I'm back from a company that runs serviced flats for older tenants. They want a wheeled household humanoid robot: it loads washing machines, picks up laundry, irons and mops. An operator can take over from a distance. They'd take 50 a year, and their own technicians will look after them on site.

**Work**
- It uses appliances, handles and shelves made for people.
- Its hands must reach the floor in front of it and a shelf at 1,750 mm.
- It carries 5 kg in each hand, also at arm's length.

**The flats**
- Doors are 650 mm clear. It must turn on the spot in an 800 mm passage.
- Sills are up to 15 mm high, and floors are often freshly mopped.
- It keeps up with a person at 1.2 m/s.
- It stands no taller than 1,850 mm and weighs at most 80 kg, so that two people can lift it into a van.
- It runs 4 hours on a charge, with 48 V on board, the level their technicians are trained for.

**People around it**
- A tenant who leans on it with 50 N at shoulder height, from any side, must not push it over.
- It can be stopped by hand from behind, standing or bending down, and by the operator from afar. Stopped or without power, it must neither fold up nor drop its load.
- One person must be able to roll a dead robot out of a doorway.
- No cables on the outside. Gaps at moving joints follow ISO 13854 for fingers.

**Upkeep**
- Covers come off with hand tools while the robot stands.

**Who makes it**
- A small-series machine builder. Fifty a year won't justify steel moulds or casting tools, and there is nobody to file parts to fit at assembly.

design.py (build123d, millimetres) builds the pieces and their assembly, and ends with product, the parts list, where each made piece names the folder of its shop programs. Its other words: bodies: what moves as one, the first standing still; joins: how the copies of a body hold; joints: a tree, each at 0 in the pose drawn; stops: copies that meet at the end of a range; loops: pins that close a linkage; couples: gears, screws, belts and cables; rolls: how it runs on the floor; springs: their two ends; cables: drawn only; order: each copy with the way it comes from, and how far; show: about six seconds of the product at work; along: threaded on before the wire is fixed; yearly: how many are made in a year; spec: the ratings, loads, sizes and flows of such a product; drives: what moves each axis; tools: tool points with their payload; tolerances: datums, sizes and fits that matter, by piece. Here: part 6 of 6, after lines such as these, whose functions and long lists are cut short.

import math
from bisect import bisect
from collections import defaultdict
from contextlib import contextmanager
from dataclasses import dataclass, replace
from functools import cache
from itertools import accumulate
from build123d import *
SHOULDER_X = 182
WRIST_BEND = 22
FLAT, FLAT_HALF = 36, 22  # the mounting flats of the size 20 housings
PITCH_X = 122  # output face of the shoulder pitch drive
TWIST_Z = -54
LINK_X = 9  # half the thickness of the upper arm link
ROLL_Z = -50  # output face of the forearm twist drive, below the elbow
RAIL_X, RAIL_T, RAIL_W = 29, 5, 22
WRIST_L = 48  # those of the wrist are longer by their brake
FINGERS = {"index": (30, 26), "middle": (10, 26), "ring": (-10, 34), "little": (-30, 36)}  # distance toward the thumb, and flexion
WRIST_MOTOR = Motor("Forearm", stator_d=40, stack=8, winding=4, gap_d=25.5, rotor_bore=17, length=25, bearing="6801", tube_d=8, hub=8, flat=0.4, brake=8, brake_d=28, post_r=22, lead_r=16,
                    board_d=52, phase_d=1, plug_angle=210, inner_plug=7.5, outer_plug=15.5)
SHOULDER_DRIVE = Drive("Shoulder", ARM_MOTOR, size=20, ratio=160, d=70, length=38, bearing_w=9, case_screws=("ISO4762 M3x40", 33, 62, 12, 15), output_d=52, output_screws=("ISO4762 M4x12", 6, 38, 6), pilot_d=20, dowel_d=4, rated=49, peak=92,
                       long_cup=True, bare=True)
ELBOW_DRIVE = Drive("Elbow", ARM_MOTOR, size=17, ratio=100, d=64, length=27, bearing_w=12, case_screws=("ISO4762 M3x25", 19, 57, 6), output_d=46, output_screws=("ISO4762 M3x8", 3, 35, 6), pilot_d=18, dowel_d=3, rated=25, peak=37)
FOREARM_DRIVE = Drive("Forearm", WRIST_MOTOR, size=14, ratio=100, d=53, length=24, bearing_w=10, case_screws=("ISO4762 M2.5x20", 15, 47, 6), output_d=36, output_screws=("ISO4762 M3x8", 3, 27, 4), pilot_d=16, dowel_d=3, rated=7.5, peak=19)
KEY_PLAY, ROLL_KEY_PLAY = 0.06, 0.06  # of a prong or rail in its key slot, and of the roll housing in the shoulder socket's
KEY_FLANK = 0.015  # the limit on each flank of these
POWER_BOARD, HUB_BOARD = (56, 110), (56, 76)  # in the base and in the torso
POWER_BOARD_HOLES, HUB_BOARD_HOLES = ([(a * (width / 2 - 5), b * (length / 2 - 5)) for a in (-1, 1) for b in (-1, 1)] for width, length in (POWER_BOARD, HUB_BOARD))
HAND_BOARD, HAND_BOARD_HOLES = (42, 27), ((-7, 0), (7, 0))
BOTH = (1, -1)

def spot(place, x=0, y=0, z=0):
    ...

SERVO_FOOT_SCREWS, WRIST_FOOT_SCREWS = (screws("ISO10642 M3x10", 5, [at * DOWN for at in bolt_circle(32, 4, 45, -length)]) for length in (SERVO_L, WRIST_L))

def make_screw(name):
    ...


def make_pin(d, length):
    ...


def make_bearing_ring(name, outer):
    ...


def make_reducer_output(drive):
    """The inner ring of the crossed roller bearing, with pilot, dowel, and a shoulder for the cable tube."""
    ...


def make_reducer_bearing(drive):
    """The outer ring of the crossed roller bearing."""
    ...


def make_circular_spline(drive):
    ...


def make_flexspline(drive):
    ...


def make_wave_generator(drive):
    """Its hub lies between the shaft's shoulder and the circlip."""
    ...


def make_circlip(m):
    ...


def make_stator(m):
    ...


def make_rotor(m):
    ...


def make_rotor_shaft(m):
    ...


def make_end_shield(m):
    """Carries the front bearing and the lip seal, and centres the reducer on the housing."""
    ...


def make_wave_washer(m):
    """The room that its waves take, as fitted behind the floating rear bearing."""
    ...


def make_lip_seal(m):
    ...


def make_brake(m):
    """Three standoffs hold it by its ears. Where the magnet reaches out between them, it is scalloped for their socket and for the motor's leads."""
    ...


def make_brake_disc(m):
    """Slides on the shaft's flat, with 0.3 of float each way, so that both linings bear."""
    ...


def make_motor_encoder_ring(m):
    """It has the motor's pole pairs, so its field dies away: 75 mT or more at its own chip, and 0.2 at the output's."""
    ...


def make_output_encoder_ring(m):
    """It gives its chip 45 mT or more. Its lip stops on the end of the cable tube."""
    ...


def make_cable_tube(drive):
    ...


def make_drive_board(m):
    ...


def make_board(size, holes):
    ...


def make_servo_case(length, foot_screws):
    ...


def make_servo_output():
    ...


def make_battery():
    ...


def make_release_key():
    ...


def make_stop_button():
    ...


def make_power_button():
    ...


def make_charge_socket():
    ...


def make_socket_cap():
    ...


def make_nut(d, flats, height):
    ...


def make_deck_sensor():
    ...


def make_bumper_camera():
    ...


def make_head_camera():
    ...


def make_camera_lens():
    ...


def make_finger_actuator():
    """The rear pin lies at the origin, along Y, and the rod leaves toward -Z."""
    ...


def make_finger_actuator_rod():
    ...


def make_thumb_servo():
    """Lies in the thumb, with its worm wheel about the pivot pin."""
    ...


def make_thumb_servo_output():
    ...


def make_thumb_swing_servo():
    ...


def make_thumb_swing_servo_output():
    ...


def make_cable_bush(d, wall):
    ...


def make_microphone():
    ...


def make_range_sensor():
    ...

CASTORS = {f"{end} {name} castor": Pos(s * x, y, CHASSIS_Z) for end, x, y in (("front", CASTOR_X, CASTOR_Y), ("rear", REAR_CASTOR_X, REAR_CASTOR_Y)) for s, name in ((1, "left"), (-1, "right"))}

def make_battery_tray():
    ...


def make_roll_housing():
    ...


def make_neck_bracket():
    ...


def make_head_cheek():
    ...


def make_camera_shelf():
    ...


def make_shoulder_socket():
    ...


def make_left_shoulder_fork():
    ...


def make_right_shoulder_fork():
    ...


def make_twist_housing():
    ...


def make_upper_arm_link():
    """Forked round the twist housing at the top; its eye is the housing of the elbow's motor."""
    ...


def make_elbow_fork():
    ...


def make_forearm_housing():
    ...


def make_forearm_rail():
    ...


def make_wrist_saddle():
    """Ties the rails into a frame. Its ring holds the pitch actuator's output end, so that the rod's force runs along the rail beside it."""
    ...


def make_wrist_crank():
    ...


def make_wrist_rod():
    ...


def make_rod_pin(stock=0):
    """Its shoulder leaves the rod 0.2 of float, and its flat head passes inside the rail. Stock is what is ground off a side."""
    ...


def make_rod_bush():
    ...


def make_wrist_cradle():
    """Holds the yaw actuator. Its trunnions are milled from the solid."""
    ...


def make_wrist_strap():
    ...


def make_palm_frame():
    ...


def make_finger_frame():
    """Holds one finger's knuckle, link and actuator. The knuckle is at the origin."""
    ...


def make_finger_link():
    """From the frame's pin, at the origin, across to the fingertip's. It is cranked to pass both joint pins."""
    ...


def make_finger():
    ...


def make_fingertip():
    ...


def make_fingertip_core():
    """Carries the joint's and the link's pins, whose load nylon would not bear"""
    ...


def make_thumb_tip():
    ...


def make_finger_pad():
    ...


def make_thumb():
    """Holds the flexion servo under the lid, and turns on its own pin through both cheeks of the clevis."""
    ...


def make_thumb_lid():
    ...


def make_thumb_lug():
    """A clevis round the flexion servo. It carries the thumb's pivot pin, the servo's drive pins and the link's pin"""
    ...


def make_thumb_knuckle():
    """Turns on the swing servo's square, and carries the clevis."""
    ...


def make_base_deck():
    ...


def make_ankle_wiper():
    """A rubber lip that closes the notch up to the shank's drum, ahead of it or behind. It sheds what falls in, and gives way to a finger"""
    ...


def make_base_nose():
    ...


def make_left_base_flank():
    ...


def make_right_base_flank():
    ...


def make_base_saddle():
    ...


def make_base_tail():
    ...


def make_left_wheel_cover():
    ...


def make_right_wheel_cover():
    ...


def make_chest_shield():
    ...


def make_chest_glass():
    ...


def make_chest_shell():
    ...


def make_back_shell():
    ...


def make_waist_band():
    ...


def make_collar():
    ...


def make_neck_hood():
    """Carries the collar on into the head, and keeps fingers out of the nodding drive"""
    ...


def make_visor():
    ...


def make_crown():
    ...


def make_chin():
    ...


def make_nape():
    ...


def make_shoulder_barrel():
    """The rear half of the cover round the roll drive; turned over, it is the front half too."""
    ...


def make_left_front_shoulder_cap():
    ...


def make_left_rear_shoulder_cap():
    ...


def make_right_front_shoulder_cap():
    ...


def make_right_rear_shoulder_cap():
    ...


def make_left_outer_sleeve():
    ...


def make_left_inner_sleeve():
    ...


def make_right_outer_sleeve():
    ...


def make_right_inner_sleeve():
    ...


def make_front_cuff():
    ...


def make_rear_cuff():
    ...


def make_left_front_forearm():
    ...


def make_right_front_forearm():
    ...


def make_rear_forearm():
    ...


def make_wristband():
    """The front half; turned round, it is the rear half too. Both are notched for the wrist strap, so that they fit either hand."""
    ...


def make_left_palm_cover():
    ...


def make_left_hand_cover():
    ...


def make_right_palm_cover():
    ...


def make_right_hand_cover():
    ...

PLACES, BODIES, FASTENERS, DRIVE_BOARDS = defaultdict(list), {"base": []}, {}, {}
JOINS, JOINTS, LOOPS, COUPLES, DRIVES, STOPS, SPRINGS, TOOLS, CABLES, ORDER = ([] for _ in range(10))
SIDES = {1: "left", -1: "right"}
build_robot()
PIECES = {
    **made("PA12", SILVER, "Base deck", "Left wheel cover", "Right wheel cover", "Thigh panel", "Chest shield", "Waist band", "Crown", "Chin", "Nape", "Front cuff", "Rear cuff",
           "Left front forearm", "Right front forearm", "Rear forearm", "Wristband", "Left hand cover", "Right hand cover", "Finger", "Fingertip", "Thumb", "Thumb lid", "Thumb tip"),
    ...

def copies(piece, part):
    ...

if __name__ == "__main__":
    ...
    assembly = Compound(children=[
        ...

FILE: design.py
        *copies("Hub board", make_board(HUB_BOARD, HUB_BOARD_HOLES)),  # Hub board
        *copies("Roll housing", make_roll_housing()),  # Roll housing
        *copies("Shoulder socket", make_shoulder_socket()),  # Shoulder socket
        *copies("Shoulder barrel", make_shoulder_barrel()),  # Shoulder barrel
        *copies("Upper arm link", make_upper_arm_link()),  # Upper arm link
        *copies("Twist housing", make_twist_housing()),  # Twist housing
        *copies("Elbow reducer circular spline", make_circular_spline(ELBOW_DRIVE)),  # Elbow reducer circular spline
        *copies("Elbow reducer bearing ring", make_reducer_bearing(ELBOW_DRIVE)),  # Elbow reducer bearing ring
        *copies("Elbow reducer output", make_reducer_output(ELBOW_DRIVE)),  # Elbow reducer output
        *copies("Elbow reducer flexspline", make_flexspline(ELBOW_DRIVE)),  # Elbow reducer flexspline
        *copies("Elbow reducer wave generator", make_wave_generator(ELBOW_DRIVE)),  # Elbow reducer wave generator
        *copies("Left outer sleeve", make_left_outer_sleeve()),  # Left outer sleeve
        *copies("Left inner sleeve", make_left_inner_sleeve()),  # Left inner sleeve
        *copies("Left shoulder fork", make_left_shoulder_fork()),  # Left shoulder fork
        *copies("Forearm housing", make_forearm_housing()),  # Forearm housing
        *copies("Bearing 6801 inner ring", make_bearing_ring("6801", outer=False)),  # Bearing 6801 inner ring
        *copies("Bearing 6801 outer ring", make_bearing_ring("6801", outer=True)),  # Bearing 6801 outer ring
        *copies("Forearm motor stator", make_stator(WRIST_MOTOR)),  # Forearm motor stator
        *copies("Forearm wave washer", make_wave_washer(WRIST_MOTOR)),  # Forearm wave washer
        *copies("Forearm rotor shaft", make_rotor_shaft(WRIST_MOTOR)),  # Forearm rotor shaft
        *copies("Forearm motor rotor", make_rotor(WRIST_MOTOR)),  # Forearm motor rotor
        *copies("Forearm end shield", make_end_shield(WRIST_MOTOR)),  # Forearm end shield
        *copies("Forearm lip seal", make_lip_seal(WRIST_MOTOR)),  # Forearm lip seal
        *copies("Forearm circlip", make_circlip(WRIST_MOTOR)),  # Forearm circlip
        *copies("Forearm reducer circular spline", make_circular_spline(FOREARM_DRIVE)),  # Forearm reducer circular spline
        *copies("Forearm reducer bearing ring", make_reducer_bearing(FOREARM_DRIVE)),  # Forearm reducer bearing ring
        *copies("Forearm reducer output", make_reducer_output(FOREARM_DRIVE)),  # Forearm reducer output
        *copies("Forearm reducer flexspline", make_flexspline(FOREARM_DRIVE)),  # Forearm reducer flexspline
        *copies("Forearm reducer wave generator", make_wave_generator(FOREARM_DRIVE)),  # Forearm reducer wave generator
        *copies("Forearm brake", make_brake(WRIST_MOTOR)),  # Forearm brake
        *copies("Forearm brake disc", make_brake_disc(WRIST_MOTOR)),  # Forearm brake disc
        *copies("Forearm motor encoder ring", make_motor_encoder_ring(WRIST_MOTOR)),  # Forearm motor encoder ring
        *copies("Forearm cable tube", make_cable_tube(FOREARM_DRIVE)),  # Forearm cable tube
        *copies("Forearm output encoder ring", make_output_encoder_ring(WRIST_MOTOR)),  # Forearm output encoder ring
        *copies("Forearm drive board", make_drive_board(WRIST_MOTOR)),  # Forearm drive board
        *copies("Forearm rail", make_forearm_rail()),  # Forearm rail
        *copies("Wrist actuator", make_servo_case(WRIST_L, WRIST_FOOT_SCREWS)),  # Wrist actuator
        *copies("Wrist actuator output", make_servo_output()),  # Wrist actuator output
        *copies("Wrist saddle", make_wrist_saddle()),  # Wrist saddle
        *copies("Wrist crank", make_wrist_crank()),  # Wrist crank
        *copies("Wrist cradle", make_wrist_cradle()),  # Wrist cradle
        *copies("Bearing 6800 inner ring", make_bearing_ring("6800", outer=False)),  # Bearing 6800 inner ring
        *copies("Bearing 6800 outer ring", make_bearing_ring("6800", outer=True)),  # Bearing 6800 outer ring
        *copies("Wrist rod", make_wrist_rod()),  # Wrist rod
        *copies("Rod bush", make_rod_bush()),  # Rod bush
        *copies("Rod pin", make_rod_pin()),  # Rod pin
        *copies("Elbow fork", make_elbow_fork()),  # Elbow fork
        *copies("Palm frame", make_palm_frame()),  # Palm frame
        *copies("Thumb", make_thumb()),  # Thumb
        *copies("Thumb servo", make_thumb_servo()),  # Thumb servo
        *copies("Thumb servo output", make_thumb_servo_output()),  # Thumb servo output
        *copies("Thumb swing servo", make_thumb_swing_servo()),  # Thumb swing servo
        *copies("Thumb swing servo output", make_thumb_swing_servo_output()),  # Thumb swing servo output
        *copies("Thumb lug", make_thumb_lug()),  # Thumb lug
        *copies("Thumb knuckle", make_thumb_knuckle()),  # Thumb knuckle
        *copies("Pin 2x5", make_pin(2, 5)),  # Pin 2x5
        *copies("Pin 3x24", make_pin(3, 24)),  # Pin 3x24
        *copies("Pin 3x26", make_pin(3, 26)),  # Pin 3x26
        *copies("Thumb tip", make_thumb_tip()),  # Thumb tip
        *copies("Pin 2x14", make_pin(2, 14)),  # Pin 2x14
        *copies("Finger pad", make_finger_pad()),  # Finger pad
        *copies("Finger link", make_finger_link()),  # Finger link
        *copies("Thumb lid", make_thumb_lid()),  # Thumb lid
        *copies("Pin 3x16", make_pin(3, 16)),  # Pin 3x16
        *copies("Hand board", make_board(HAND_BOARD, HAND_BOARD_HOLES)),  # Hand board
        *copies("Finger frame", make_finger_frame()),  # Finger frame
        *copies("Fingertip core", make_fingertip_core()),  # Fingertip core
        *copies("Fingertip", make_fingertip()),  # Fingertip
        *copies("Finger", make_finger()),  # Finger
        *copies("Finger actuator", make_finger_actuator()),  # Finger actuator
        *copies("Finger actuator rod", make_finger_actuator_rod()),  # Finger actuator rod
        *copies("Pin 2x16", make_pin(2, 16)),  # Pin 2x16
        *copies("Pin 2x8", make_pin(2, 8)),  # Pin 2x8
        *copies("Left hand cover", make_left_hand_cover()),  # Left hand cover
        *copies("Left palm cover", make_left_palm_cover()),  # Left palm cover
        *copies("Wristband", make_wristband()),  # Wristband
        *copies("Wrist strap", make_wrist_strap()),  # Wrist strap
        *copies("Left front shoulder cap", make_left_front_shoulder_cap()),  # Left front shoulder cap
        *copies("Left rear shoulder cap", make_left_rear_shoulder_cap()),  # Left rear shoulder cap
        *copies("Rear cuff", make_rear_cuff()),  # Rear cuff
        *copies("Front cuff", make_front_cuff()),  # Front cuff
        *copies("Rear forearm", make_rear_forearm()),  # Rear forearm
        *copies("Left front forearm", make_left_front_forearm()),  # Left front forearm
        *copies("Right outer sleeve", make_right_outer_sleeve()),  # Right outer sleeve
        *copies("Right inner sleeve", make_right_inner_sleeve()),  # Right inner sleeve
        *copies("Right shoulder fork", make_right_shoulder_fork()),  # Right shoulder fork
        *copies("Right hand cover", make_right_hand_cover()),  # Right hand cover
        *copies("Right palm cover", make_right_palm_cover()),  # Right palm cover
        *copies("Right front shoulder cap", make_right_front_shoulder_cap()),  # Right front shoulder cap
        *copies("Right rear shoulder cap", make_right_rear_shoulder_cap()),  # Right rear shoulder cap
        *copies("Right front forearm", make_right_front_forearm()),  # Right front forearm
        *copies("Chest shell", make_chest_shell()),  # Chest shell
        *copies("Chest glass", make_chest_glass()),  # Chest glass
        *copies("Microphone", make_microphone()),  # Microphone
        *copies("Chest shield", make_chest_shield()),  # Chest shield
        *copies("Waist band", make_waist_band()),  # Waist band
        *copies("Back shell", make_back_shell()),  # Back shell
        *copies("Collar", make_collar()),  # Collar
        *copies("Neck bracket", make_neck_bracket()),  # Neck bracket
        *copies("Cable bush 9x3", make_cable_bush(9, 3)),  # Cable bush 9x3
        *copies("Cable bush 9x5", make_cable_bush(9, 5)),  # Cable bush 9x5
        *copies("Head cheek", make_head_cheek()),  # Head cheek
        *copies("Neck hood", make_neck_hood()),  # Neck hood
        *copies("Camera shelf", make_camera_shelf()),  # Camera shelf
        *copies("Head camera", make_head_camera()),  # Head camera
        *copies("Camera lens", make_camera_lens()),  # Camera lens
        *copies("Chin", make_chin()),  # Chin
        *copies("Crown", make_crown()),  # Crown
        *copies("Nape", make_nape()),  # Nape
        *copies("Visor", make_visor()),  # Visor
        *copies("Base tail", make_base_tail()),  # Base tail
        *copies("Base saddle", make_base_saddle()),  # Base saddle
        *copies("Stop button", make_stop_button()),  # Stop button
        *copies("Panel nut M22", make_nut(22, 26, 4)),  # Panel nut M22
        *copies("Power button", make_power_button()),  # Power button
        *copies("Release key", make_release_key()),  # Release key
        *copies("Release button", make_power_button()),  # Release button
        *copies("Panel nut M16", make_nut(16, 20, 4)),  # Panel nut M16
        *copies("Charge socket", make_charge_socket()),  # Charge socket
        *copies("Socket cap", make_socket_cap()),  # Socket cap
        *copies("Base nose", make_base_nose()),  # Base nose
        *copies("Left base flank", make_left_base_flank()),  # Left base flank
        *copies("Right base flank", make_right_base_flank()),  # Right base flank
        *copies("Bumper camera", make_bumper_camera()),  # Bumper camera
        *copies("Base deck", make_base_deck()),  # Base deck
        *copies("Ankle wiper", make_ankle_wiper()),  # Ankle wiper
        *copies("Range sensor", make_range_sensor()),  # Range sensor
        *copies("Deck sensor", make_deck_sensor()),  # Deck sensor
        *copies("Left wheel cover", make_left_wheel_cover()),  # Left wheel cover
        *copies("Right wheel cover", make_right_wheel_cover()),  # Right wheel cover
        *copies("Battery tray", make_battery_tray()),  # Battery tray
        *copies("Battery", make_battery()),  # Battery
        *copies("Button screw M4x10", make_screw("ISO7380 M4x10")),  # Button screw M4x10
        *copies("Button screw M4x12", make_screw("ISO7380 M4x12")),  # Button screw M4x12
        *copies("Cap screw M2.5x20", make_screw("ISO4762 M2.5x20")),  # Cap screw M2.5x20
        *copies("Cap screw M2.5x6", make_screw("ISO4762 M2.5x6")),  # Cap screw M2.5x6
        *copies("Cap screw M2x12", make_screw("ISO4762 M2x12")),  # Cap screw M2x12
        *copies("Cap screw M2x6", make_screw("ISO4762 M2x6")),  # Cap screw M2x6
        *copies("Cap screw M3x10", make_screw("ISO4762 M3x10")),  # Cap screw M3x10
        *copies("Cap screw M3x25", make_screw("ISO4762 M3x25")),  # Cap screw M3x25
        *copies("Cap screw M3x40", make_screw("ISO4762 M3x40")),  # Cap screw M3x40
        *copies("Cap screw M3x6", make_screw("ISO4762 M3x6")),  # Cap screw M3x6
        *copies("Cap screw M3x8", make_screw("ISO4762 M3x8")),  # Cap screw M3x8
        *copies("Cap screw M4x10", make_screw("ISO4762 M4x10")),  # Cap screw M4x10
        *copies("Cap screw M4x12", make_screw("ISO4762 M4x12")),  # Cap screw M4x12
        *copies("Cap screw M4x35", make_screw("ISO4762 M4x35")),  # Cap screw M4x35
        *copies("Cap screw M5x10", make_screw("ISO4762 M5x10")),  # Cap screw M5x10
        *copies("Cap screw M5x16", make_screw("ISO4762 M5x16")),  # Cap screw M5x16
        *copies("Cap screw M5x30", make_screw("ISO4762 M5x30")),  # Cap screw M5x30
        *copies("Cap screw M5x40", make_screw("ISO4762 M5x40")),  # Cap screw M5x40
        *copies("Cap screw M6x16", make_screw("ISO4762 M6x16")),  # Cap screw M6x16
        *copies("Cap screw M6x20", make_screw("ISO4762 M6x20")),  # Cap screw M6x20
        *copies("Countersunk screw M3x10", make_screw("ISO10642 M3x10")),  # Countersunk screw M3x10
        *copies("Countersunk screw M4x12", make_screw("ISO10642 M4x12")),  # Countersunk screw M4x12
        *copies("Countersunk screw M5x12", make_screw("ISO10642 M5x12")),  # Countersunk screw M5x12
        *copies("Countersunk screw M6x20", make_screw("ISO10642 M6x20")),  # Countersunk screw M6x20
        *copies("Tapping screw 2.2x13", make_screw("TAPPING 2.2x13")),  # Tapping screw 2.2x13
        *copies("Tapping screw 2.9x13", make_screw("TAPPING 2.9x13")),  # Tapping screw 2.9x13
        *copies("Tapping screw 2.9x32", make_screw("TAPPING 2.9x32")),  # Tapping screw 2.9x32
    ])


def both_arms(**moves):
    return {f"{side} {joint.replace('_', ' ')}": value for side in SIDES.values() for joint, value in moves.items()}


def grip(flexion, thumb):
    return both_arms(thumb=thumb, **{finger: flexion - rest for finger, (_, rest) in FINGERS.items()})


def key_flanks(width, *middles):
    """Limits on both flanks of each tongue or key slot. Its width lies along the X of its middle."""
    return {"features": [{"at": spot(middle, s * width / 2), "place": KEY_FLANK} for middle in middles for s in BOTH]}


def scenes(*moves):
    poses = accumulate((move for _, move in moves), dict.__or__, initial={drive["joint"]: 0 for drive in DRIVES if "wheel" not in drive["joint"]})
    return [{"move": pose, "seconds": seconds} for (seconds, _), pose in zip(moves, list(poses)[1:])]


product = {
    "name": "HIVA wheeled household humanoid",
    "yearly": 50,
    "pieces": PIECES,
    "bodies": BODIES,
    "joins": JOINS,
    "tolerances": {
        "Shoulder socket": key_flanks(2 * FLAT_HALF + ROLL_KEY_PLAY, Pos(10, 0, SHOULDER_X - PITCH_X - FLAT + 1) * Rot(0, 0, 90)),
        "Roll housing": key_flanks(2 * FLAT_HALF, Pos(1 - FLAT, 0, -SHOULDER_DRIVE.length - 10) * Rot(0, 0, 90)),
        "Twist housing": key_flanks(2 * LINK_X + KEY_PLAY, *(Pos(0, s * (ELBOW_DRIVE.d / 2 + 1), -ELBOW_DRIVE.length - 10) for s in BOTH)),
        "Upper arm link": key_flanks(2 * LINK_X, Pos(0, ELBOW_DRIVE.d / 2 + 1, TWIST_Z - ELBOW_DRIVE.length - 10)),
        "Forearm housing": key_flanks(RAIL_W + KEY_PLAY, *(Pos(0, s * (RAIL_X + 1), -FOREARM_DRIVE.length - 10) for s in BOTH)),
        "Forearm rail": key_flanks(RAIL_W, Pos(RAIL_X + 1, 0, ROLL_Z - FOREARM_DRIVE.length - 10) * Rot(0, 0, 90)),
    },
    # The controller keeps the driven axes in their ranges, the limbs clear of each other, and the centre of mass 90 mm inside the four castors;
    # it lowers the speed and the acceleration of the base as that margin is used up. It shuts the brakes of resting axes, and takes sills rolling.
    # There are no padded stops beyond the ranges
    "joints": JOINTS,
    "stops": STOPS,
    "springs": SPRINGS,
    "loops": LOOPS,
    "couples": COUPLES,
    "drives": DRIVES,
    "tools": TOOLS,
    "rolls": {"along": [0, -1, 0], "wheels": [*([f"{side} wheel", f"Hub motor wheel-{k}"] for k, side in enumerate(SIDES.values(), 1)),
                                              *([f"{name} wheels", f"Castor wheels-{k}"] for k, name in enumerate(CASTORS, 1))]},
    # Rails
    #   48 V drives, fused at 30 A: battery, fuse holder, two contactors in series, XT60 plug, power board. Red and black cores; the violet cable beside them holds the signals.
    #     Above 57 V the power board's chopper burns braking energy in the brake resistor (480 W for under a second), whether the contactors are open or shut.
    #       It lies behind a slow 4 A fuse, and the thermostat on its case is in the safety relay's input loop: at 85 C both contactors drop.
    #     Hub motors: XT30 plugs and 1 mm2, each behind 15 A on the power board.
    #     Trunk, 25 A peak: 2.5 mm2 and M3 ring lugs, from the power board by the ankle, knee and hip boards to the hub board.
    #     Each arm, 8 A in a rated lift, behind 15 A on the hub board: XT30 plug, 1 mm2 and M2.5 ring lugs, by the shoulder pitch, roll, arm twist and elbow boards to the forearm board.
    #       From there, 2.7 A behind 4 A: Pico-Lock plugs and 0.5 mm2, by both wrist actuators to the hand board.
    #     Waist board, behind 10 A, and the two neck actuators, one after the other, behind 4 A, on the hub board.
    #   48 V logic, fused at 4 A: fuse holder, power button, converter. 1 A goes from the button along the trunk, on 0.5 mm2 with lugs of its own, to the hub board, and from its logic plug (red and black) to the vision computer.
    #   12 V, 6 A: converter, brown cables, motion computer, safety relay and the release supply's charger. The vision computer feeds its fan.
    #   12 V, 2 A: each hand board's own step-down converter; red, black and white (data) cores to four finger actuators and two thumb servos.
    #   5 V, USB (grey): motion computer to inertial sensor, bumper camera, deck and range sensors; vision computer to head camera.
    #   Charging, 54.6 V 4 A, fused at 5 A (orange): charge socket, charge diode, fuse holder, battery. The diode keeps the socket's pins dead.
    # Five CAN FD buses, each a chain with 120 ohms at both ends: the wheels, from the motion computer; leg and waist, between the two computers; each arm and the neck, from the vision computer.
    # Each frameless motor (three phases, 2 mm bullet plugs) and brake (two cores, 48 V) hangs on its own drive board, whose two 14 bit chips read the encoder rings.
    # Hub motors, wrist and neck actuators hold their drivers and encoders, and all but the neck's a brake. Speaker and microphones go to the vision computer.
    # Stop (yellow): the two contacts of either stop button (the torso's by the violet trunk), the operator's wireless stop, the thermostat or the release key trip the safety relay.
    #   Its instant contacts open the stop inputs of both hub motors, which brake with no computer in the way, and tell the motion computer to slow the axes.
    #   0.2 seconds later each channel drops its own contactor: the drives lose power, and the brakes of wheels, leg, waist, arms and wrists close. A leg joint turns 12 degrees at most by then.
    #   The mirror contacts of both contactors are in the relay's feedback loop, so that a welded one bars the next start.
    # Brake release (white), 48 V 0.6 A, isolated: the release supply has its own cell, and works with a flat battery or a blown fuse. The key lifts both wheels' brakes, so that the robot rolls,
    #   and feeds three hold-to-run buttons. Each lays both poles across the brake of ankle, knee or hip; a second person holds the torso. Arms and wrists are pushed aside against their brakes.
    # The joints' leads are made and tested beforehand: their lugs, bullets and small signal plugs pass the hollow shafts one by one, and their loose fine-stranded cores take the twist.
    # Brown, yellow, white, grey and violet cables are jackets round several cores, and the plugs, lugs, sleeves and ties of all cables are left undrawn
    "cables": CABLES,
    "order": ORDER,
    "show": scenes(
        (1.7, {"roll": 250, "neck pitch": 20, **both_arms(shoulder_pitch=15, elbow=80, wrist_yaw=-WRIST_BEND), **grip(5, -10)}),
        (2.2, {"ankle": 45, "knee": 85, "hip": 60, **both_arms(shoulder_pitch=55, shoulder_roll=10, elbow=30, wrist_pitch=-20)}),
        (0.7, {**both_arms(shoulder_roll=-6, arm_twist=-12), **grip(55, 12)}),
        (2.2, {"ankle": 0, "knee": 0, "hip": 0, "waist": 50, "neck yaw": 25, "neck pitch": 10, **both_arms(shoulder_pitch=25, elbow=85, forearm_twist=60, wrist_pitch=0)}),
        (1, {**both_arms(shoulder_pitch=55, shoulder_roll=5, elbow=35, forearm_twist=0, arm_twist=0, thumb_swing=-50), **grip(5, -10)}),
    ),
    "spec": {"size": [None, 580, 1650], "grams": 70000, "volts": 48, "run_hours": 4},
}
